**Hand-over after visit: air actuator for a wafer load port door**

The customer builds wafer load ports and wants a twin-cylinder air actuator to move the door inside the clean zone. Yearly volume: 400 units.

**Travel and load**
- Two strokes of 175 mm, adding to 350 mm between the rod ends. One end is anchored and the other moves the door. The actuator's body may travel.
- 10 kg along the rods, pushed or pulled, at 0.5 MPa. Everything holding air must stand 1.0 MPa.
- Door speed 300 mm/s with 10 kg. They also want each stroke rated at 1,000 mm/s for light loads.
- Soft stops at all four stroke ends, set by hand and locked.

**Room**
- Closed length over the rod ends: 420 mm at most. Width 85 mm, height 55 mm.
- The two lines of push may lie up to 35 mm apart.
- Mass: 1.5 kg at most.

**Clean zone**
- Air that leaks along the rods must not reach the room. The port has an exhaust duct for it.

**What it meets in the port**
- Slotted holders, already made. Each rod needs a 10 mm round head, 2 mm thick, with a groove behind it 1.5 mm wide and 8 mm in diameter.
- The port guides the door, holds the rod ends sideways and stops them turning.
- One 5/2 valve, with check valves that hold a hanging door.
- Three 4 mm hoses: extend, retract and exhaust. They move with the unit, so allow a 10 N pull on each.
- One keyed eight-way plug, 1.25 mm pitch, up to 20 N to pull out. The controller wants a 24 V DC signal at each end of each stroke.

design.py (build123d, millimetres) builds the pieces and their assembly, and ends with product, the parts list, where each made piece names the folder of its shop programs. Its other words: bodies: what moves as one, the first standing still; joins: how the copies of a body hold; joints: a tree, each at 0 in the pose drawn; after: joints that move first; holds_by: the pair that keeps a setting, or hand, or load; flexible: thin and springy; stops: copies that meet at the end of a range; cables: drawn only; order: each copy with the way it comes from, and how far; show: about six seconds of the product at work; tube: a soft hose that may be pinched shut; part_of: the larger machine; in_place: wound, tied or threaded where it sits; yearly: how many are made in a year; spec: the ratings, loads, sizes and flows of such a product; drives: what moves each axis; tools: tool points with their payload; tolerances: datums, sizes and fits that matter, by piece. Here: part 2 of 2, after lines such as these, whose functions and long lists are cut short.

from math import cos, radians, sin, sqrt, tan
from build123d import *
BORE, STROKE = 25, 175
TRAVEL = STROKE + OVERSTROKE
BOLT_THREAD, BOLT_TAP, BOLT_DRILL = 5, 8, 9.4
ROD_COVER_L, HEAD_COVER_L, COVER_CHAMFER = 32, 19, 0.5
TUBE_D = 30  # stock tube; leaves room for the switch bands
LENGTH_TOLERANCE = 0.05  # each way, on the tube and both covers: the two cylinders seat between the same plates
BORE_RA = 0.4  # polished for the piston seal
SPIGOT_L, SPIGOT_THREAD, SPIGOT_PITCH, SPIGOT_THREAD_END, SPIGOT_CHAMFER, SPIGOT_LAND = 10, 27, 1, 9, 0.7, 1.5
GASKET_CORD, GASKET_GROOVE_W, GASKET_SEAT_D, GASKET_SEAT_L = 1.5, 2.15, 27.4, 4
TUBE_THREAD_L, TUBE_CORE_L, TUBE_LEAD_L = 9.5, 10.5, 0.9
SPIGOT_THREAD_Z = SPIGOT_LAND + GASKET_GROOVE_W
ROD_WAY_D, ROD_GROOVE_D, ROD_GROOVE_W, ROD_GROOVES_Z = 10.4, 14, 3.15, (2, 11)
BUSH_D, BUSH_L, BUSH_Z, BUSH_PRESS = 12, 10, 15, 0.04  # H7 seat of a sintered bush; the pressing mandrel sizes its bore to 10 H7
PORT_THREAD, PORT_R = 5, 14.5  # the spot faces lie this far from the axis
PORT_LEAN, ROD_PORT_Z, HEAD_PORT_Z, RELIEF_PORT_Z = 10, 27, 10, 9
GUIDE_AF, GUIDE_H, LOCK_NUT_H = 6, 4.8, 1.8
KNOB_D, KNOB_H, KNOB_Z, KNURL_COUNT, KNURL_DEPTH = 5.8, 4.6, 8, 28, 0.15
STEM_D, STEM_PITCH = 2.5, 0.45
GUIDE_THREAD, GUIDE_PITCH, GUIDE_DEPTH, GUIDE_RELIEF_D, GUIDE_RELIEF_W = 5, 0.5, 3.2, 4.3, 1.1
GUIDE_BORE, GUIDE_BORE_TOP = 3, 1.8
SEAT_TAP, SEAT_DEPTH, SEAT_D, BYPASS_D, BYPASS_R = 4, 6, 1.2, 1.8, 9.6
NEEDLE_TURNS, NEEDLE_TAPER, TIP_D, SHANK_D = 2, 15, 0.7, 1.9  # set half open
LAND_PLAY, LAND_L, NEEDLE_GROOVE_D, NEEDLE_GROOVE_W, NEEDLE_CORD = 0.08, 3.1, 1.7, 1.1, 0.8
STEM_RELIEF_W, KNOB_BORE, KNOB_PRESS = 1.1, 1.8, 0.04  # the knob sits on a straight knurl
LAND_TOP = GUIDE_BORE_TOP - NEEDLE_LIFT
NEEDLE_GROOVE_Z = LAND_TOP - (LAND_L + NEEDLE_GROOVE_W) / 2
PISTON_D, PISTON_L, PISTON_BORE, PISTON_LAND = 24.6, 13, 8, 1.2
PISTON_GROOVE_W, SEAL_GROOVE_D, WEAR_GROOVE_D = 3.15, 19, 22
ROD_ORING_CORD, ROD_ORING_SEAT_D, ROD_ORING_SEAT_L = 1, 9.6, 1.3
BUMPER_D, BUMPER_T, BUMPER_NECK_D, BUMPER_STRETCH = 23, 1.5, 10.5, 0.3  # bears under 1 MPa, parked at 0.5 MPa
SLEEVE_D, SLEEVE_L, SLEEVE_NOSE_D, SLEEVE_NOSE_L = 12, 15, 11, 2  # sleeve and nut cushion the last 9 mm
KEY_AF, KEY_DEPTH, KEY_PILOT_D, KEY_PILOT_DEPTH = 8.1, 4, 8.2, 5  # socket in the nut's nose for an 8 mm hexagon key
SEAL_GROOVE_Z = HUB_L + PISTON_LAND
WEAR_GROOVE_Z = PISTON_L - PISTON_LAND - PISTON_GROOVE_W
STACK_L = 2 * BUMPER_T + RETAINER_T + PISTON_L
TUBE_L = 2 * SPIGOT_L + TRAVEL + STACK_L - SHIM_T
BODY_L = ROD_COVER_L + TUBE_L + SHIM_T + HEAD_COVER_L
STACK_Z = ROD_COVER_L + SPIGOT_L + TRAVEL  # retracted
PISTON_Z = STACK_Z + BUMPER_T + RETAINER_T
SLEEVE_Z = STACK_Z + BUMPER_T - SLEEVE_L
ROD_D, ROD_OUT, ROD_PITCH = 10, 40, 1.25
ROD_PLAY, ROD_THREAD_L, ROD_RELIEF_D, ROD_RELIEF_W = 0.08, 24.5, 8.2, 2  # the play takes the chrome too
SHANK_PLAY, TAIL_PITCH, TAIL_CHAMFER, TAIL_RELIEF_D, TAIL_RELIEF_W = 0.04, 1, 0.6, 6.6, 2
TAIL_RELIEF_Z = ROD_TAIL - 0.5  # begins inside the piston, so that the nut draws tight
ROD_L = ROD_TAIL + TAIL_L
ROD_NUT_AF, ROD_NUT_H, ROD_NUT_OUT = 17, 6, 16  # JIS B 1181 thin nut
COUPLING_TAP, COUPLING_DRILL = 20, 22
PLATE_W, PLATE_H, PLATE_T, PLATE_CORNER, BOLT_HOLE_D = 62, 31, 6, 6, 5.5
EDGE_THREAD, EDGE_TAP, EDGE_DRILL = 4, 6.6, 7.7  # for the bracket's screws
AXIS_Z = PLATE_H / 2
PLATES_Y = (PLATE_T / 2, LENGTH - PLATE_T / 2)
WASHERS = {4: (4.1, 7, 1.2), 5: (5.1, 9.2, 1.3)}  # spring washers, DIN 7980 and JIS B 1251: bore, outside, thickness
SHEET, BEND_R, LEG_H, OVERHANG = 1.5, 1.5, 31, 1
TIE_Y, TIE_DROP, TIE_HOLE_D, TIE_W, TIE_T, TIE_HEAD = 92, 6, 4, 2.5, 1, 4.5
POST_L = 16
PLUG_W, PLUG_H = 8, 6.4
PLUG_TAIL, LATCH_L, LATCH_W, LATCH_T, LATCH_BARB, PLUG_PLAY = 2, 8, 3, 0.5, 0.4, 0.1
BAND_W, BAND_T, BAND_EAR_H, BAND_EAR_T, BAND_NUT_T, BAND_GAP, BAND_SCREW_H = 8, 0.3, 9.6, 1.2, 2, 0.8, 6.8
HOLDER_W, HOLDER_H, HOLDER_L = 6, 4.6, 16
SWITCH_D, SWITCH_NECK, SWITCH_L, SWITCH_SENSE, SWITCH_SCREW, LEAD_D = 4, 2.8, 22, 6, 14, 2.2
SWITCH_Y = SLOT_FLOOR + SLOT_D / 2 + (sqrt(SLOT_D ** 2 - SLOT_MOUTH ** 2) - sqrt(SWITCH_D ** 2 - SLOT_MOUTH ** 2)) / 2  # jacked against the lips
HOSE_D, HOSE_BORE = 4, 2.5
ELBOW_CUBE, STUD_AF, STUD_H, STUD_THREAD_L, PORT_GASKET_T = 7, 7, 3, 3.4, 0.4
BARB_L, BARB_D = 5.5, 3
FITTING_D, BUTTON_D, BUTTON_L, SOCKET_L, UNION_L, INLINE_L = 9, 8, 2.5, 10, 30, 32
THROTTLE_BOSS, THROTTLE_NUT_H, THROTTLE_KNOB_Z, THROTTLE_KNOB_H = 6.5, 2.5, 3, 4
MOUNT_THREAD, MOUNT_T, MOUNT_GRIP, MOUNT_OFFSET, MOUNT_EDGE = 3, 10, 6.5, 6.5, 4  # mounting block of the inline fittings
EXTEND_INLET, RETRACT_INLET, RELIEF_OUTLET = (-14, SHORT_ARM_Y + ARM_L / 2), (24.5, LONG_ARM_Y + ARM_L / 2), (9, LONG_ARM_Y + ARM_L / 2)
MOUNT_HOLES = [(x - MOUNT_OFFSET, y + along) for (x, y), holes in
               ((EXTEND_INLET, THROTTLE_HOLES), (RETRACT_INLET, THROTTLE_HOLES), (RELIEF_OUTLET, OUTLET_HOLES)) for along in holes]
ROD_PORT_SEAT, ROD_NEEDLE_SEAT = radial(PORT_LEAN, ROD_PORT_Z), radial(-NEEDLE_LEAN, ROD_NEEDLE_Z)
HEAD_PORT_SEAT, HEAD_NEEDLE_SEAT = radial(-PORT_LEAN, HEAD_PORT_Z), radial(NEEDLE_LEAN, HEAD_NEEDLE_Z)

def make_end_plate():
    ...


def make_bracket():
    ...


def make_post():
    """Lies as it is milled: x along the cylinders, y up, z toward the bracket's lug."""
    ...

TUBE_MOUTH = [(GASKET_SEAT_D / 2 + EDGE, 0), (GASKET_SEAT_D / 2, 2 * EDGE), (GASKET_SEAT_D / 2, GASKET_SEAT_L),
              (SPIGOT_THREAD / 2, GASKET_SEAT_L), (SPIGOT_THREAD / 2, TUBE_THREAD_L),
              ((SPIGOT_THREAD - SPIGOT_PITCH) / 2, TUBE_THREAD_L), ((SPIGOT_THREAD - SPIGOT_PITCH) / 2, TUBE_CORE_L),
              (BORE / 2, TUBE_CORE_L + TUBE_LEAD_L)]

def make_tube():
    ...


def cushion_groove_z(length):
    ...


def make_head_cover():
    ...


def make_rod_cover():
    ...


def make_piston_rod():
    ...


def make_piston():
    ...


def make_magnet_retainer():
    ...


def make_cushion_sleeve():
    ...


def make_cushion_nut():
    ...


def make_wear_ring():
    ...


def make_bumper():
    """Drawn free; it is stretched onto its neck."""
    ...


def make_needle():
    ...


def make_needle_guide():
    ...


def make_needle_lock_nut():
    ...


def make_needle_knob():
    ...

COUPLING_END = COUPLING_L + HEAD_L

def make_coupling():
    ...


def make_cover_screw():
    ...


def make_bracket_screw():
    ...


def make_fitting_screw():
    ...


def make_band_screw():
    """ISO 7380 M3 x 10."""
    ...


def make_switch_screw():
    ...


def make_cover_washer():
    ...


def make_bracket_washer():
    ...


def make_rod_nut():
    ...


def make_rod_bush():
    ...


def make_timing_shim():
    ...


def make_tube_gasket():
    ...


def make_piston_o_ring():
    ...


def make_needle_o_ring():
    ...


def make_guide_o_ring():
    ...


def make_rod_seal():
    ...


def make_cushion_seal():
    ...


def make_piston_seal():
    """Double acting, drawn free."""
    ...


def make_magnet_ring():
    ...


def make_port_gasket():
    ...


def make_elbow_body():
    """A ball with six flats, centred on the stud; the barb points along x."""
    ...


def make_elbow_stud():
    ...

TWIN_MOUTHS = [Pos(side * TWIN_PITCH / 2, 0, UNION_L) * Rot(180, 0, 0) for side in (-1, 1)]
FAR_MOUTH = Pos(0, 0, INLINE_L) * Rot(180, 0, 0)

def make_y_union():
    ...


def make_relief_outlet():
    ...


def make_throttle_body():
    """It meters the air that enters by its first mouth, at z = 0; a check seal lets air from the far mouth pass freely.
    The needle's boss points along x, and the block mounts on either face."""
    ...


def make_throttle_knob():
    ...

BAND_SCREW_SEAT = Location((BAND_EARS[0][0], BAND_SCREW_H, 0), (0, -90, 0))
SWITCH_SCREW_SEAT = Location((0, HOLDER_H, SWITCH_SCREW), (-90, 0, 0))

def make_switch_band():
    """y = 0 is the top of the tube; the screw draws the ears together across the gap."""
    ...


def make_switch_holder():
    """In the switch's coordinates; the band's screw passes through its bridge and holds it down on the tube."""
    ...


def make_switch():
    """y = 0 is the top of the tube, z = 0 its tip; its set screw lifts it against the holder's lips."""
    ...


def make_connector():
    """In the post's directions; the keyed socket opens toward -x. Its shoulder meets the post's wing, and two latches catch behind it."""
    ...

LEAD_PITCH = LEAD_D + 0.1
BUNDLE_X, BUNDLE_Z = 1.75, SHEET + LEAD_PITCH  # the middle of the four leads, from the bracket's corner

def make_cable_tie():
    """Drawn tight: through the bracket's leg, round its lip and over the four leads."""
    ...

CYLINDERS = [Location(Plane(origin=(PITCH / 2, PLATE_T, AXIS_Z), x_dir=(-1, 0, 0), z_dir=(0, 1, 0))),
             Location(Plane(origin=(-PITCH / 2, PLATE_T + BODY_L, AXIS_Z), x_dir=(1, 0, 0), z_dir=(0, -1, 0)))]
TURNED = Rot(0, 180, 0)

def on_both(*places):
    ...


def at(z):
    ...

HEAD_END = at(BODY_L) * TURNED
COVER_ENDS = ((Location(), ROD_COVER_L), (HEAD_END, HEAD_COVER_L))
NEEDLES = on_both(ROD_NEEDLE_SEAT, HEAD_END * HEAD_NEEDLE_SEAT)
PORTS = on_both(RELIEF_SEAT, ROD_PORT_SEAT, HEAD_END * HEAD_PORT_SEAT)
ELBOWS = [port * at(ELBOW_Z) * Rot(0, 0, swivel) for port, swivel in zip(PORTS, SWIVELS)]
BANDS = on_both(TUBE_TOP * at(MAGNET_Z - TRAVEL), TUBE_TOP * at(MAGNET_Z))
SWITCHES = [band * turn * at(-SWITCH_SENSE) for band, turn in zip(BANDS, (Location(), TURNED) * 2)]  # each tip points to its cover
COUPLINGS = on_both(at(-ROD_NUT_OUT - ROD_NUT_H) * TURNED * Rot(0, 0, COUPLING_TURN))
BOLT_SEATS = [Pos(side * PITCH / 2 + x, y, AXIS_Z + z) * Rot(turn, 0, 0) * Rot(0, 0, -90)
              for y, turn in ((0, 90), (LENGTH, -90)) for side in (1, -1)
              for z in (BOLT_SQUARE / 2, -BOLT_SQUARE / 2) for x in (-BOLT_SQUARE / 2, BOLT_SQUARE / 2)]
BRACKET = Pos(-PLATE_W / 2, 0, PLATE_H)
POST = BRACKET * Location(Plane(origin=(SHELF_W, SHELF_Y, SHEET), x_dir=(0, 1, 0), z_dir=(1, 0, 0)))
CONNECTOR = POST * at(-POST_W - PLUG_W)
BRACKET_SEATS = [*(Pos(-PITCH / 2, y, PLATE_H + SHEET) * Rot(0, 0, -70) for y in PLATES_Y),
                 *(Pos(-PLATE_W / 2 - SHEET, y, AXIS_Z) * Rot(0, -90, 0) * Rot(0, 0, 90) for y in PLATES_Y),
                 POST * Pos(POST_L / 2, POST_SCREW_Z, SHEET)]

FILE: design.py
def in_valley(point, yaw=0, pitch=0, roll=0):
    """A fitting with its first mouth at point, running away from the viewer; roll lifts its x."""
    return Pos(point) * Rot(0, 0, yaw) * Rot(pitch - 90, 0, 0) * Rot(0, 0, -roll)


RELIEF_UNION = in_valley((3.8, 40, 37.5), yaw=4, pitch=-5, roll=30)
EXTEND_UNION = in_valley((-7.8, 62, 40.2), yaw=4, pitch=-3, roll=-50)
RETRACT_UNION = in_valley((6, 212, 36), yaw=180, roll=-40)

# These three are screwed to the bracket's arms. Each takes the cylinders' tube in its first mouth and the host's hose in its far one,
# so both throttles meter out; for that the retract throttle lies end for end, turned about its knob
EXTEND_THROTTLE, RETRACT_THROTTLE, OUTLET = (in_valley((x, y - INLINE_L / 2, PLATE_H + SHEET + MOUNT_T / 2)) * turn for (x, y), turn in
                                             ((EXTEND_INLET, Location()), (RETRACT_INLET, FAR_MOUTH), (RELIEF_OUTLET, Location())))
THROTTLES = (EXTEND_THROTTLE, RETRACT_THROTTLE)
MOUNT_SEATS = [Pos(x, y, PLATE_H + SHEET + MOUNT_GRIP) for x, y in MOUNT_HOLES]


def on_barb(elbow, run):
    """The straight end of a tube: where it starts, and its first corner, run beyond the fitting."""
    return [(elbow * Pos(ELBOW_CUBE / 2 + x, 0, 0)).position for x in (0, BARB_L + run)]


def in_socket(mouth, run):
    return [(mouth * at(z)).position for z in (SOCKET_L, -run)]


def route(start, corners, end):
    return [*start, *map(Vector, corners), *end[::-1]]


def lane(place, *along):
    return [(place[0], y, place[1]) for y in along]


# The three long tubes lie in the valley, where the long arm keeps them down: x and z
RELIEF_LANE, EXTEND_LANE, RETRACT_LANE = (0, 24.3), (-2.3, 28.2), (2.3, 28.2)

# Each tube
HOSES = {
    "Relief tube near": (12, route(on_barb(ELBOWS[0], 5.5), [], in_socket(RELIEF_UNION, 3))),
    "Relief tube far": (14, route(in_socket(RELIEF_UNION * TWIN_MOUTHS[0], 3.5), lane(RELIEF_LANE, 92, 238), on_barb(ELBOWS[3], 7))),
    "Relief outlet tube": (20, route(in_socket(RELIEF_UNION * TWIN_MOUTHS[1], 6), [], in_socket(OUTLET, 6))),
    "Extend tube near": (12, route(on_barb(ELBOWS[5], 5), [(-4, 40, 33.5)], in_socket(EXTEND_UNION, 5))),
    "Extend tube far": (12, route(in_socket(EXTEND_UNION * TWIN_MOUTHS[1], 4), lane(EXTEND_LANE, 107, 222), on_barb(ELBOWS[2], 6))),
    "Extend feed tube": (40, route(in_socket(EXTEND_UNION * TWIN_MOUTHS[0], 8), [], in_socket(EXTEND_THROTTLE, 8))),
    "Retract tube near": (14, route(on_barb(ELBOWS[1], 2), [(2.9, 56, 27.8), (4, 86, 28.6), *lane(RETRACT_LANE, 106, 166)], in_socket(RETRACT_UNION * TWIN_MOUTHS[1], 4))),
    "Retract tube far": (14, route(in_socket(RETRACT_UNION, 4), [], on_barb(ELBOWS[4], 5))),
    "Retract feed tube": (25, route(in_socket(RETRACT_UNION * TWIN_MOUTHS[0], 8), [], in_socket(RETRACT_THROTTLE, 8))),
}


def air_tube(name):
    radius, corners = HOSES[name]
    with BuildPart() as tube:
        with BuildLine() as path:
            FilletPolyline(*corners, radius=radius)
        with BuildSketch(Plane(origin=corners[0], z_dir=corners[1] - corners[0])):
            Circle(HOSE_D / 2)
            Circle(HOSE_BORE / 2, mode=Mode.SUBTRACT)
        sweep(path=path.wire())
    return tube.part


if __name__ == "__main__":
    end_plate, bracket, post, tube = make_end_plate(), make_bracket(), make_post(), make_tube()
    rod_cover, head_cover, rod_bush, piston_rod = make_rod_cover(), make_head_cover(), make_rod_bush(), make_piston_rod()
    piston, retainer, sleeve, cushion_nut = make_piston(), make_magnet_retainer(), make_cushion_sleeve(), make_cushion_nut()
    wear_ring, bumper, coupling, shim = make_wear_ring(), make_bumper(), make_coupling(), make_timing_shim()
    needle, guide, lock_nut, knob, guide_o_ring = make_needle(), make_needle_guide(), make_needle_lock_nut(), make_needle_knob(), make_guide_o_ring()
    cover_screw, cover_washer, bracket_screw, bracket_washer = make_cover_screw(), make_cover_washer(), make_bracket_screw(), make_bracket_washer()
    rod_nut, magnet, piston_seal, rod_seal, cushion_seal = make_rod_nut(), make_magnet_ring(), make_piston_seal(), make_rod_seal(), make_cushion_seal()
    tube_gasket, piston_o_ring, needle_o_ring, port_gasket = make_tube_gasket(), make_piston_o_ring(), make_needle_o_ring(), make_port_gasket()
    elbow_body, elbow_stud, y_union, throttle_body, throttle_knob = make_elbow_body(), make_elbow_stud(), make_y_union(), make_throttle_body(), make_throttle_knob()
    switch, switch_screw, band, holder, band_screw = make_switch(), make_switch_screw(), make_switch_band(), make_switch_holder(), make_band_screw()
    connector, cable_tie, outlet, fitting_screw = make_connector(), make_cable_tie(), make_relief_outlet(), make_fitting_screw()
    assembly = Compound(children=[
        *[Location((0, y, AXIS_Z), (90, 0, 0)) * end_plate for y in PLATES_Y],  # End plate
        *[seat * cover_washer for seat in BOLT_SEATS],  # Cover washer
        *[seat * at(WASHERS[BOLT_THREAD][2]) * cover_screw for seat in BOLT_SEATS],  # Cover screw
        *[place * tube for place in on_both(at(ROD_COVER_L))],  # Tube
        *[place * rod_cover for place in CYLINDERS],  # Rod cover
        *[place * head_cover for place in on_both(HEAD_END)],  # Head cover
        *[place * shim for place in on_both(HEAD_END * at(HEAD_COVER_L))],  # Timing shim
        *[place * rod_bush for place in on_both(at(BUSH_Z))],  # Rod bush
        *[place * rod_seal for place in on_both(*map(at, ROD_GROOVES_Z))],  # Rod seal
        *[place * cushion_seal for place in on_both(*[end * at(cushion_groove_z(length)) for end, length in COVER_ENDS])],  # Cushion seal
        *[place * tube_gasket for place in on_both(*[end * at(length + SPIGOT_LAND + GASKET_GROOVE_W / 2) for end, length in COVER_ENDS])],  # Tube gasket
        *[place * guide for place in NEEDLES],  # Needle guide
        *[place * at(-GUIDE_RELIEF_W / 2) * guide_o_ring for place in NEEDLES],  # Guide O-ring
        *[place * needle for place in NEEDLES],  # Needle
        *[place * at(NEEDLE_GROOVE_Z + NEEDLE_GROOVE_W / 2) * needle_o_ring for place in NEEDLES],  # Needle O-ring
        *[place * at(GUIDE_H) * Rot(0, 0, 20) * lock_nut for place in NEEDLES],  # Needle lock nut
        *[place * at(KNOB_Z) * knob for place in NEEDLES],  # Needle knob
        *[place * piston_rod for place in on_both(at(-ROD_OUT))],  # Piston rod
        *[place * sleeve for place in on_both(at(SLEEVE_Z))],  # Cushion sleeve
        *[place * bumper for place in on_both(at(STACK_Z), at(PISTON_Z + PISTON_L))],  # Bumper
        *[place * retainer for place in on_both(at(STACK_Z + BUMPER_T))],  # Magnet retainer
        *[place * magnet for place in on_both(at(PISTON_Z))],  # Magnet ring
        *[place * piston_o_ring for place in on_both(at(PISTON_Z + ROD_ORING_SEAT_L / 2))],  # Piston O-ring
        *[place * piston for place in on_both(at(PISTON_Z))],  # Piston
        *[place * piston_seal for place in on_both(at(PISTON_Z + SEAL_GROOVE_Z + PISTON_GROOVE_W / 2))],  # Piston seal
        *[place * wear_ring for place in on_both(at(PISTON_Z + WEAR_GROOVE_Z))],  # Wear ring
        *[place * cushion_nut for place in on_both(at(PISTON_Z + PISTON_L + SLEEVE_L) * TURNED)],  # Cushion nut
        *[place * rod_nut for place in on_both(at(-ROD_NUT_OUT) * TURNED)],  # Rod nut
        *[place * coupling for place in COUPLINGS],  # Coupling
        *[place * band for place in BANDS],  # Switch band
        *[place * holder for place in SWITCHES],  # Switch holder
        *[place * BAND_SCREW_SEAT * band_screw for place in BANDS],  # Band screw
        *[place * switch for place in SWITCHES],  # Switch
        *[place * SWITCH_SCREW_SEAT * switch_screw for place in SWITCHES],  # Switch screw
        BRACKET * bracket,  # Bracket-1
        *[seat * bracket_washer for seat in BRACKET_SEATS],  # Bracket washer
        *[seat * at(WASHERS[EDGE_THREAD][2]) * bracket_screw for seat in BRACKET_SEATS],  # Bracket screw
        POST * post,  # Post-1
        CONNECTOR * connector,  # Connector-1
        BRACKET * Pos(0, TIE_Y, 0) * cable_tie,  # Cable tie-1
        *[place * elbow_body for place in ELBOWS],  # Elbow body
        *[port * elbow_stud for port in PORTS],  # Elbow stud
        *[port * at(z) * port_gasket for port in PORTS for z in (0, PORT_GASKET_T + ELBOW_CUBE)],  # Port gasket
        *[place * y_union for place in (RELIEF_UNION, EXTEND_UNION, RETRACT_UNION)],  # Y union
        *[place * throttle_body for place in THROTTLES],  # Throttle
        *[place * Location((THROTTLE_BOSS, 0, INLINE_L / 2), (0, 90, 0)) * throttle_knob for place in THROTTLES],  # Throttle knob
        OUTLET * outlet,  # Relief outlet-1
        *[seat * fitting_screw for seat in MOUNT_SEATS],  # Fitting screw
        air_tube("Relief tube near"),  # Relief tube near-1
        air_tube("Relief tube far"),  # Relief tube far-1
        air_tube("Relief outlet tube"),  # Relief outlet tube-1
        air_tube("Extend tube near"),  # Extend tube near-1
        air_tube("Extend tube far"),  # Extend tube far-1
        air_tube("Extend feed tube"),  # Extend feed tube-1
        air_tube("Retract tube near"),  # Retract tube near-1
        air_tube("Retract tube far"),  # Retract tube far-1
        air_tube("Retract feed tube"),  # Retract feed tube-1
    ])


# ======== The product

def point(place, *local):
    return [round(v, 3) for v in (place * Pos(*local)).position]


def way(place, *local):
    return [round(v, 4) + 0 for v in (place * Pos(*local)).position - place.position]


def put(names, place=None, direction=(0, 0, 1), travel=20):
    step = {"put": [names] if isinstance(names, str) else list(names)}
    return {**step, "from": way(place, *direction), "travel": travel} if place else step


def copies(name, *numbers):
    return [f"{name}-{n}" for n in numbers]


def thread(male, d, pitch, start, end):
    return {"male": male, "d": d, "pitch": pitch, "from": start, "to": end}


def axial_thread(male, d, pitch, z0, z1):
    return thread(male, d, pitch, [0, 0, z0], [0, 0, z1])


def cover_threads(length, needle_seat):
    return [axial_thread(True, SPIGOT_THREAD, SPIGOT_PITCH, length + SPIGOT_THREAD_Z, length + SPIGOT_THREAD_END),
            thread(False, GUIDE_THREAD, GUIDE_PITCH, point(needle_seat, 0, 0, -GUIDE_RELIEF_W), point(needle_seat, 0, 0, -SEAT_TAP))]


def seating_face(z):
    """Where tube and cover meet, held from the face at the piece's other end."""
    return {"at": [0, -(TUBE_MOUTH[0][0] + TUBE_D / 2) / 2, z], "place": LENGTH_TOLERANCE}


def made(name, material, finish, **more):
    return {name: {"folder": name.lower().replace(" ", "_"), "material": material, "finish": finish, **more}}


def bought(name, what, material, finish, grams, **more):
    return {name: {"bought": what, "material": material, "finish": finish, "grams": grams, **more}}


def hose_grams(name):
    run = HOSES[name][1]
    return round(0.009 * sum((b - a).length for a, b in zip(run, run[1:])), 1)


DOWN, WORLD = (0, 0, -1), Location()


def needle_steps(k):
    place = NEEDLES[k - 1]
    return [{"group": f"needle {k}", "steps": [
        put(f"Needle-{k}"), put(f"Needle O-ring-{k}", place, DOWN, 10), put(f"Needle guide-{k}", place),
        put(f"Needle lock nut-{k}", place), put(f"Needle knob-{k}", place), put(f"Guide O-ring-{k}", place, DOWN, 10)]}, put(f"@needle {k}", place)]


def switch_steps(k):
    place = SWITCHES[k - 1]
    return [put([f"Switch band-{k}", f"Switch holder-{k}"], place, DOWN, 35), put(f"Band screw-{k}", BANDS[k - 1] * BAND_SCREW_SEAT),
            put(f"Switch-{k}", place, travel=25), put(f"Switch screw-{k}", place * SWITCH_SCREW_SEAT)]


def cylinder_steps(n):
    place, a, b = CYLINDERS[n - 1], 2 * n - 1, 2 * n
    return [
        {"group": f"rod cover {n}", "steps": [
            put(f"Rod cover-{n}"), put(f"Rod bush-{n}", place, travel=35), put(f"Rod seal-{b}", place, DOWN), put(f"Rod seal-{a}", place, DOWN),
            put(f"Cushion seal-{a}", place), put(f"Tube gasket-{a}", place), *needle_steps(a)]},
        {"group": f"head cover {n}", "steps": [
            put(f"Head cover-{n}"), put(f"Cushion seal-{b}", place, DOWN), put(f"Timing shim-{n}", place, DOWN),
            put(f"Tube gasket-{b}", place, DOWN), *needle_steps(b)]},
        {"group": f"piston {n}", "steps": [
            put(f"Piston-{n}"), put(f"Piston seal-{n}", place, DOWN), put(f"Wear ring-{n}", place),
            put(f"Magnet ring-{n}", place, DOWN), put(f"Piston O-ring-{n}", place, DOWN)]},
        # The second bumper is stretched onto the nut's neck first, clear of the face that clamps the piston
        {"group": f"cushion nut {n}", "steps": [put(f"Cushion nut-{n}"), put(f"Bumper-{b}", place, DOWN)]},
        {"group": f"rod {n}", "steps": [
            put(f"Piston rod-{n}"), put(f"Cushion sleeve-{n}", place, travel=45), put(f"Bumper-{a}", place, travel=35),
            put(f"Magnet retainer-{n}", place, travel=35), put(f"@piston {n}", place, travel=35), put(f"@cushion nut {n}", place)]},
        {"group": f"cylinder {n}", "steps": [
            put(f"Tube-{n}"), *switch_steps(a), *switch_steps(b), put(f"@rod cover {n}", place, DOWN),
            put(f"@rod {n}", place, travel=ROD_L + 10), put(f"@head cover {n}", place, travel=30)]}]


def screw_steps(kind, seats, *numbers):
    return [put(copies(f"{kind} {part}", *numbers), seats[numbers[0] - 1]) for part in ("washer", "screw")]


def elbow_steps(k):
    port = PORTS[k - 1]
    return [put(f"Port gasket-{2 * k - 1}", port), put(f"Elbow body-{k}", port), put(f"Port gasket-{2 * k}", port), put(f"Elbow stud-{k}", port)]


def threaded(hose):
    return {"put": [f"{hose}-1"], "in_place": "threaded"}


def lead(switch, points, entry):
    """From a switch, through the tie, to the back of the connector; entry: its row and column in the bundle."""
    start = ["barrels", point(SWITCHES[switch - 1], 0, SWITCH_Y, SWITCH_L), way(SWITCHES[switch - 1], 0, 0, 1)]
    end = ["barrels", point(CONNECTOR, POST_L + PLUG_TAIL, PLUG_H / 2 + entry[0] * LEAD_PITCH / 2, PLUG_W / 2 + entry[1] * LEAD_PITCH / 2), [0, -1, 0]]
    return {"d": LEAD_D, "finish": "grey plastic", "through": [start, *(["barrels", list(p), list(d)] for p, d in [*points, (bundled(TIE_Y, entry), FORE)]), end]}


def bundled(y, entry):
    return point(BRACKET, BUNDLE_X + entry[1] * LEAD_PITCH / 2, y, BUNDLE_Z + entry[0] * LEAD_PITCH / 2)


def u_turn(start, end):
    """Points and directions of a lead's half circle that runs back at start and forward at end."""
    centre, spoke = (Vector(start) + Vector(end)) / 2, (Vector(start) - Vector(end)) / 2
    apex = Vector(0, spoke.length, 0)
    turns = [(cos(radians(angle)), sin(radians(angle))) for angle in range(0, 181, 45)]
    return [(centre + spoke * c + apex * s, (apex * c - spoke * s).normalized()) for c, s in turns]


BACK, FORE, LEFT = (0, 1, 0), (0, -1, 0), (-1, 0, 0)
RODS = {1: "right", 2: "left"}
NEEDLE_COVERS = {1: "Rod cover-1", 2: "Head cover-1", 3: "Rod cover-2", 4: "Head cover-2"}
ROD_PIECES = ("Piston rod", "Cushion sleeve", "Magnet retainer", "Magnet ring", "Piston O-ring", "Piston", "Piston seal", "Wear ring", "Cushion nut", "Rod nut", "Coupling")
HOSE_ENDS = {"Relief tube near": ("Elbow body-1", "Y union-1"), "Relief tube far": ("Y union-1", "Elbow body-4"), "Relief outlet tube": ("Y union-1", "Relief outlet-1"),
             "Extend tube near": ("Elbow body-6", "Y union-2"), "Extend tube far": ("Y union-2", "Elbow body-3"), "Extend feed tube": ("Y union-2", "Throttle-1"),
             "Retract tube near": ("Elbow body-2", "Y union-3"), "Retract tube far": ("Y union-3", "Elbow body-5"), "Retract feed tube": ("Y union-3", "Throttle-2")}
MOUNT_SCREWS = copies("Fitting screw", *range(1, len(MOUNT_HOLES) + 1))
ALUMINIUM, BRASS, STAINLESS, NITRILE = "aluminium 6061-T6", "brass C360", "stainless steel 303", "rubber NBR"
ELBOW = "swivel barb elbow M5 for 4 x 2.5 tube, 1 MPa"
THROTTLE = "inline meter-out speed controller, push-in 4 mm, 1 MPa"
BAND = "stainless switch band for a 30 mm cylinder tube, with resin holder for a 4 mm round (C-slot) switch"
PUSH_N = 245  # at 0.5 MPa; the pull is 206 N, and both double at 1 MPa; the drives state the push

product = {
    "name": "Twin-cylinder cleanroom air actuator, 25 mm bore, 2 x 175 mm stroke",
    "yearly": 400,
    "part_of": "wafer load port",
    "pieces": {
        **made("End plate", ALUMINIUM, "anodised aluminium"),
        **made("Bracket", "stainless steel 304", "stainless steel"),
        **made("Post", ALUMINIUM, "anodised aluminium"),
        **made("Tube", "aluminium 6063-T6", "grey hard anodised aluminium", threads=[
            axial_thread(False, SPIGOT_THREAD, SPIGOT_PITCH, GASKET_SEAT_L, TUBE_THREAD_L),
            axial_thread(False, SPIGOT_THREAD, SPIGOT_PITCH, TUBE_L - GASKET_SEAT_L, TUBE_L - TUBE_THREAD_L)]),
        **made("Rod cover", ALUMINIUM, "black anodised", threads=cover_threads(ROD_COVER_L, ROD_NEEDLE_SEAT)),
        **made("Head cover", ALUMINIUM, "black anodised", threads=cover_threads(HEAD_COVER_L, HEAD_NEEDLE_SEAT)),
        **made("Piston rod", STAINLESS, "chrome", threads=[
            axial_thread(True, ROD_D, ROD_PITCH, 0, ROD_THREAD_L), axial_thread(True, PISTON_BORE, TAIL_PITCH, ROD_L, TAIL_RELIEF_Z + TAIL_RELIEF_W)]),
        **made("Piston", ALUMINIUM, "aluminium"),
        **made("Magnet retainer", ALUMINIUM, "aluminium"),
        **made("Cushion sleeve", ALUMINIUM, "anodised aluminium"),
        **made("Cushion nut", ALUMINIUM, "anodised aluminium", threads=[axial_thread(False, PISTON_BORE, TAIL_PITCH, KEY_PILOT_DEPTH, SLEEVE_L)]),
        **made("Wear ring", "acetal (POM)", "white plastic", flexible=True),
        **made("Bumper", NITRILE, "black rubber"),
        **made("Needle", STAINLESS, "stainless steel", threads=[axial_thread(True, STEM_D, STEM_PITCH, LAND_TOP + STEM_RELIEF_W, KNOB_Z)]),
        **made("Needle guide", BRASS, "nickel", threads=[
            axial_thread(True, GUIDE_THREAD, GUIDE_PITCH, -GUIDE_DEPTH, -GUIDE_RELIEF_W), axial_thread(False, STEM_D, STEM_PITCH, GUIDE_BORE_TOP, GUIDE_H)]),
        **made("Needle lock nut", BRASS, "nickel", threads=[axial_thread(False, STEM_D, STEM_PITCH, 0, LOCK_NUT_H)]),
        **made("Needle knob", BRASS, "nickel"),
        **made("Coupling", STAINLESS, "stainless steel", threads=[axial_thread(False, ROD_D, ROD_PITCH, 0, COUPLING_TAP)]),
        "Cover screw": {"bought": "ISO4762 M5x14", "finish": "stainless steel"},
        "Bracket screw": {"bought": "ISO4762 M4x8", "finish": "stainless steel"},
        "Fitting screw": {"bought": "ISO4762 M3x8", "finish": "stainless steel"},
        "Band screw": {"bought": "ISO7380 M3x10", "finish": "stainless steel"},
        "Switch screw": {"bought": "ISO4026 M2x4", "finish": "stainless steel"},
        "Tube gasket": {"bought": "ORING 25x1.5", "material": NITRILE},
        "Piston O-ring": {"bought": "ORING 8x1", "material": NITRILE},
        "Needle O-ring": {"bought": "ORING 1.7x0.8", "material": NITRILE},
        "Guide O-ring": {"bought": "ORING 4.3x0.6", "material": NITRILE},
        **bought("Cover washer", "split spring washer JIS B 1251 M5", "stainless steel 304", "stainless steel", 0.45),
        **bought("Bracket washer", "split spring washer DIN 7980 M4", "stainless steel 304", "stainless steel", 0.25),
        **bought("Rod nut", "thin hexagon nut JIS B 1181 M10x1.25, 17 across flats", "mild steel S235", "nickel", 8,
                 threads=[axial_thread(False, ROD_D, ROD_PITCH, 0, ROD_NUT_H)]),
        **bought("Rod bush", "oil-impregnated sintered bronze bush 10 x 12 x 10", "sintered bronze", "bronze", 2.3),
        **bought("Timing shim", "shim ring 27.5 x 30 x 0.2, graded 0.15 to 0.25 in steps of 0.01", "stainless steel 304", "stainless steel", 0.2),
        **bought("Rod seal", "pneumatic U-cup rod seal 10 x 14 x 2.8 NBR", NITRILE, "black rubber", 0.2),
        **bought("Cushion seal", "pneumatic cushion lip seal 12 x 15.5 x 2.3 NBR", NITRILE, "black rubber", 0.2),
        **bought("Piston seal", "double-acting pneumatic piston seal 25 x 19 x 2.4 NBR", NITRILE, "black rubber", 0.6),
        **bought("Magnet ring", "bonded ferrite ring magnet 24 x 16 x 3, axial", "ferrite", "dark grey plastic", 2.7),
        **bought("Port gasket", "M5 fitting gasket 5 x 7 x 0.5, NBR on steel", NITRILE, "black rubber", 0.03),
        **bought("Elbow body", ELBOW, "brass", "blackened steel", 1.6),
        **bought("Elbow stud", ELBOW, "brass", "nickel", 2.3, threads=[axial_thread(True, PORT_THREAD, 0.8, 0, -STUD_THREAD_L)]),
        **bought("Y union", "push-in Y union for 4 mm tube, 1 MPa", "PBT", "white plastic", 4.5),
        **bought("Relief outlet", "push-in straight union for 4 mm tube with two mounting holes, 1 MPa", "PBT", "white plastic", 4.5),
        **bought("Throttle", THROTTLE, "PBT", "white plastic", 5),
        **bought("Throttle knob", THROTTLE, "brass", "nickel", 1.5),
        **bought("Switch band", BAND, "stainless steel 304", "stainless steel", 3.5,
                 threads=[thread(False, MOUNT_THREAD, 0.5, [HOLDER_W / 2, BAND_SCREW_H, 0], [HOLDER_W / 2 + BAND_NUT_T, BAND_SCREW_H, 0])]),
        **bought("Switch holder", BAND, "PBT", "white plastic", 0.5),
        **bought("Switch", "two-wire magnetic cylinder switch for a 4 mm round groove (C-slot), 24 V DC 20 mA", "PBT", "black plastic", 1,
                 threads=[thread(False, 2, 0.4, [0, HOLDER_H, SWITCH_SCREW], [0, SWITCH_Y - SWITCH_D / 2, SWITCH_SCREW])]),
        **bought("Connector", "keyed 8-way panel-latch connector for a 2 mm panel, 1.25 mm pitch, 50 V 1 A", "PBT", "black plastic", 1.2),
        **bought("Cable tie", "nylon cable tie 2.5 x 100, cut flush", "PA6", "white plastic", 0.2, flexible=True),
        **{name: {"bought": "polyurethane air tube 4 x 2.5, 1 MPa", "material": "TPU", "finish": "black plastic", "grams": hose_grams(name),
                  "tube": HOSE_D, "flexible": True} for name in HOSES},
    },
    "tolerances": {
        "Tube": {"features": [seating_face(0), {"at": [0, BORE / 2, TUBE_L / 2], "size": "H7", "ra": BORE_RA}]},
        "Rod cover": {"features": [seating_face(ROD_COVER_L)]},
        "Head cover": {"features": [seating_face(HEAD_COVER_L)]},
    },
    "bodies": {
        "barrels": ["End plate-1"],
        **{f"{side} rod": [*(f"{name}-{n}" for name in ROD_PIECES), *copies("Bumper", 2 * n - 1, 2 * n)] for n, side in RODS.items()},
        **{f"needle {k}": [f"Needle-{k}", f"Needle O-ring-{k}", f"Needle knob-{k}"] for k in range(1, 5)},
        **{f"lock nut {k}": [f"Needle lock nut-{k}"] for k in range(1, 5)},
    },
    "joins": [
        *([f"Rod bush-{n}", f"Rod cover-{n}", "press"] for n in RODS),
        *([band, f"Tube-{n}", "clamp"] for n in RODS for band in copies("Switch band", 2 * n - 1, 2 * n)),
        ["Connector-1", "Post-1", "snap"],
        *([f"Needle knob-{k}", f"Needle-{k}", "press"] for k in range(1, 5)),
        # Anaerobic thread locker; the fittings' screws bear on plastic and take only 0.3 N m
        *([f"{end} cover-{n}", f"Tube-{n}", "glue"] for n in RODS for end in ("Rod", "Head")),
        *([f"Cushion nut-{n}", f"Piston rod-{n}", "glue"] for n in RODS),  # tightened to 4 N m: the sleeve bears on the rod's narrow shoulder
        *([f"Needle guide-{k}", seat, "glue"] for k, seat in NEEDLE_COVERS.items()),
        *([screw, "Bracket-1", "glue"] for screw in MOUNT_SCREWS),
        ["Cable tie-1", "Bracket-1", "tie"],
        # A tube is stretched over an elbow's barb, or gripped by the toothed ring of a push-in socket
        *([f"{name}-1", end, "press" if end.startswith("Elbow") else "clamp"] for name, ends in HOSE_ENDS.items() for end in ends),
    ],
    "joints": [
        # A round rod can also turn in its bush until the host's guide holds it
        *({"name": f"{side} stroke", "type": "slide", "on": "barrels", "moves": f"{side} rod", "at": point(CYLINDERS[n - 1], 0, 0, BUSH_Z + BUSH_L / 2),
           "axis": way(CYLINDERS[n - 1], *DOWN), "range": [0, TRAVEL]} for n, side in RODS.items()),
        *({"name": f"cushion {k}", "type": "screw", "on": "barrels", "moves": f"needle {k}", "at": point(place, 0, 0, GUIDE_H), "axis": way(place, 0, 0, 1),
           "pitch": STEM_PITCH, "range": [-360 * NEEDLE_TURNS, 360 * NEEDLE_TURNS], "after": {f"lock {k}": 360 * NEEDLE_TURNS},
           "holds_by": [f"Needle lock nut-{k}", f"Needle guide-{k}"]} for k, place in enumerate(NEEDLES, 1)),
        # With its needle full open, a lock nut also runs two turns below 0
        *({"name": f"lock {k}", "type": "screw", "on": f"needle {k}", "moves": f"lock nut {k}", "at": point(place, 0, 0, GUIDE_H), "axis": way(place, 0, 0, 1),
           "pitch": STEM_PITCH, "range": [0, 360 * NEEDLE_TURNS], "holds_by": [f"Needle lock nut-{k}", f"Needle guide-{k}"]} for k, place in enumerate(NEEDLES, 1)),
    ],
    "stops": [
        *({"joint": f"{side} stroke", "at": 0, "between": [f"Bumper-{2 * n}", f"Head cover-{n}"]} for n, side in RODS.items()),
        *({"joint": f"{side} stroke", "at": TRAVEL, "between": [f"Bumper-{2 * n - 1}", f"Rod cover-{n}"]} for n, side in RODS.items()),
        *({"joint": f"cushion {k}", "at": -360 * NEEDLE_TURNS, "between": [f"Needle-{k}", seat]} for k, seat in NEEDLE_COVERS.items()),
        *({"joint": f"cushion {k}", "at": 360 * NEEDLE_TURNS, "between": [f"Needle-{k}", f"Needle guide-{k}"]} for k in NEEDLE_COVERS),
    ],
    # One valve feeds both cylinders, so the less loaded rod goes first. The speed is the cylinder's rating;
    # the 4 mm tubes and fittings pass air for about 400 mm/s in all
    "drives": [{"joint": f"{side} stroke", "by": [f"Tube-{n}", f"Piston-{n}"], "rated": PUSH_N, "peak": 2 * PUSH_N, "speed": 1000, "brake": False}
               for n, side in RODS.items()],
    "tools": [{"on": f"Coupling-{n}", "at": point(COUPLINGS[n - 1], 0, 0, COUPLING_END), "payload_kg": 10} for n in RODS],
    # Air, 0.5 MPa from the host's 5/2 valve, which its stop circuit dumps:
    #   extend: Throttle-1, Y union-2, both head covers. Retract: Throttle-2, Y union-3, both rod covers.
    #   Leakage past the inner rod seals: both relief ports, Y union-1, Relief outlet-1, the host's exhaust duct.
    # Supply rail, 24 V DC and 80 mA from the host's inputs, at Connector-1. Each switch has one two-core lead:
    #   Switch-1 right rod out, pins 1 and 2; Switch-2 right rod in, 3 and 4; Switch-3 left rod out, 5 and 6; Switch-4 left rod in, 7 and 8.
    "cables": [
        lead(1, [((11, 85, 32.6), (-0.6, 0.8, 0)), ((-3, 100, 36), (-0.9, 0.4, 0.15)), *u_turn((-11, 93.5, 35.4), bundled(93.5, (1, -1)))[2:]], (1, -1)),
        lead(2, [((13, 205.5, 31.9), (-0.7, -0.7, -0.3)), ((6, 202, 30.1), (-1, -0.25, 0)), ((-6, 198, 32.3), (-0.9, -0.45, 0.1)),
                 ((-23, 182, 34), (-0.6, -0.8, 0)), (bundled(166, (-1, 1)), FORE)], (-1, 1)),
        lead(3, [((-23, 193, 34), (-0.6, -0.8, 0)), (bundled(174, (-1, -1)), FORE)], (-1, -1)),
        lead(4, [((-15.5, 78, 32), BACK), *u_turn((-13.5, 93.5, 32.4), bundled(93.5, (1, 1)))], (1, 1)),
    ],

    "order": [
        *cylinder_steps(1), *cylinder_steps(2),
        put("End plate-1"), put("@cylinder 1", WORLD, BACK, 50), put("@cylinder 2", WORLD, BACK), *screw_steps("Cover", BOLT_SEATS, *range(1, 9)),
        put("End plate-2", WORLD, BACK, 50), *screw_steps("Cover", BOLT_SEATS, *range(9, 17)),
        {"group": "bracket", "steps": [
            put("Bracket-1"), put("Post-1", WORLD), *screw_steps("Bracket", BRACKET_SEATS, 5),
            put("Connector-1", WORLD, FORE), *(put([f"Throttle-{n}", f"Throttle knob-{n}"], WORLD) for n in (1, 2)),
            put("Relief outlet-1", WORLD), put(MOUNT_SCREWS, WORLD)]},
        put("@bracket", WORLD, LEFT, 80), *screw_steps("Bracket", BRACKET_SEATS, 1, 2), *screw_steps("Bracket", BRACKET_SEATS, 3, 4),
        *(put(f"{name}-{n}", CYLINDERS[n - 1], DOWN, 35) for n in RODS for name in ("Rod nut", "Coupling")),
        *(step for k in range(1, 7) for step in elbow_steps(k)),
        *(step for union, first, rest in (("Y union-3", "Retract tube near", ("Retract tube far", "Retract feed tube")),
                                          ("Y union-1", "Relief tube near", ("Relief tube far", "Relief outlet tube")),
                                          ("Y union-2", "Extend tube near", ("Extend tube far", "Extend feed tube")))
          for step in (threaded(first), put(union, WORLD, BACK, 12), *map(threaded, rest))),
        {"put": ["Cable tie-1"], "in_place": "tied"},
    ],
    "show": [
        {"move": {"right stroke": TRAVEL}, "seconds": 1.3},
        {"move": {"left stroke": TRAVEL}, "seconds": 1.3},
        {"move": {"right stroke": 0, "left stroke": 0}, "seconds": 1.2},
        {"move": {"right stroke": TRAVEL, "left stroke": TRAVEL}, "seconds": 1.2},
        {"move": {"right stroke": 0, "left stroke": 0}, "seconds": 1.2},
    ],
    "spec": {
        "grams": 1200,
        "volts": 24,
        "mates": [[f"Piston rod-{n}", "M10x1.25"] for n in RODS],
        "work": [{"drive": f"{side} stroke", "by": "fluid", "out": f"{side} stroke", "travel": STROKE, "newtons": 98, "rated": PUSH_N} for side in RODS.values()],
        "loads": [*({"in": f"Tube-{n}", "bar": 10} for n in RODS), *({"joint": f"{side} stroke", "newtons": 2 * PUSH_N} for side in RODS.values())],
        "flows": [
            # A needle shuts only the exhaust from its cushion; supply air comes back the same way, or lifts the cushion seal's lip
            *({"of": "air", "bar": 10, "in": point(place, 0, -(BORE + BUMPER_D) / 4, STACK_Z + STACK_L - BUMPER_T / 2), "out": point(EXTEND_THROTTLE * FAR_MOUTH, 0, 0, 5),
               "open": {f"cushion {2 * n}": 0}, "shut": {f"cushion {2 * n}": -360 * NEEDLE_TURNS}} for n, place in enumerate(CYLINDERS, 1)),
            *({"of": "air", "bar": 10, "in": point(RETRACT_THROTTLE * FAR_MOUTH, 0, 0, 5), "out": point(place, 0, -9, BODY_L / 2)} for place in CYLINDERS),
            *({"of": "air", "bar": 0.1, "in": point(place, 0, -5.5, RELIEF_PORT_Z), "out": point(OUTLET * FAR_MOUTH, 0, 0, 5)} for place in CYLINDERS)],
    },
}
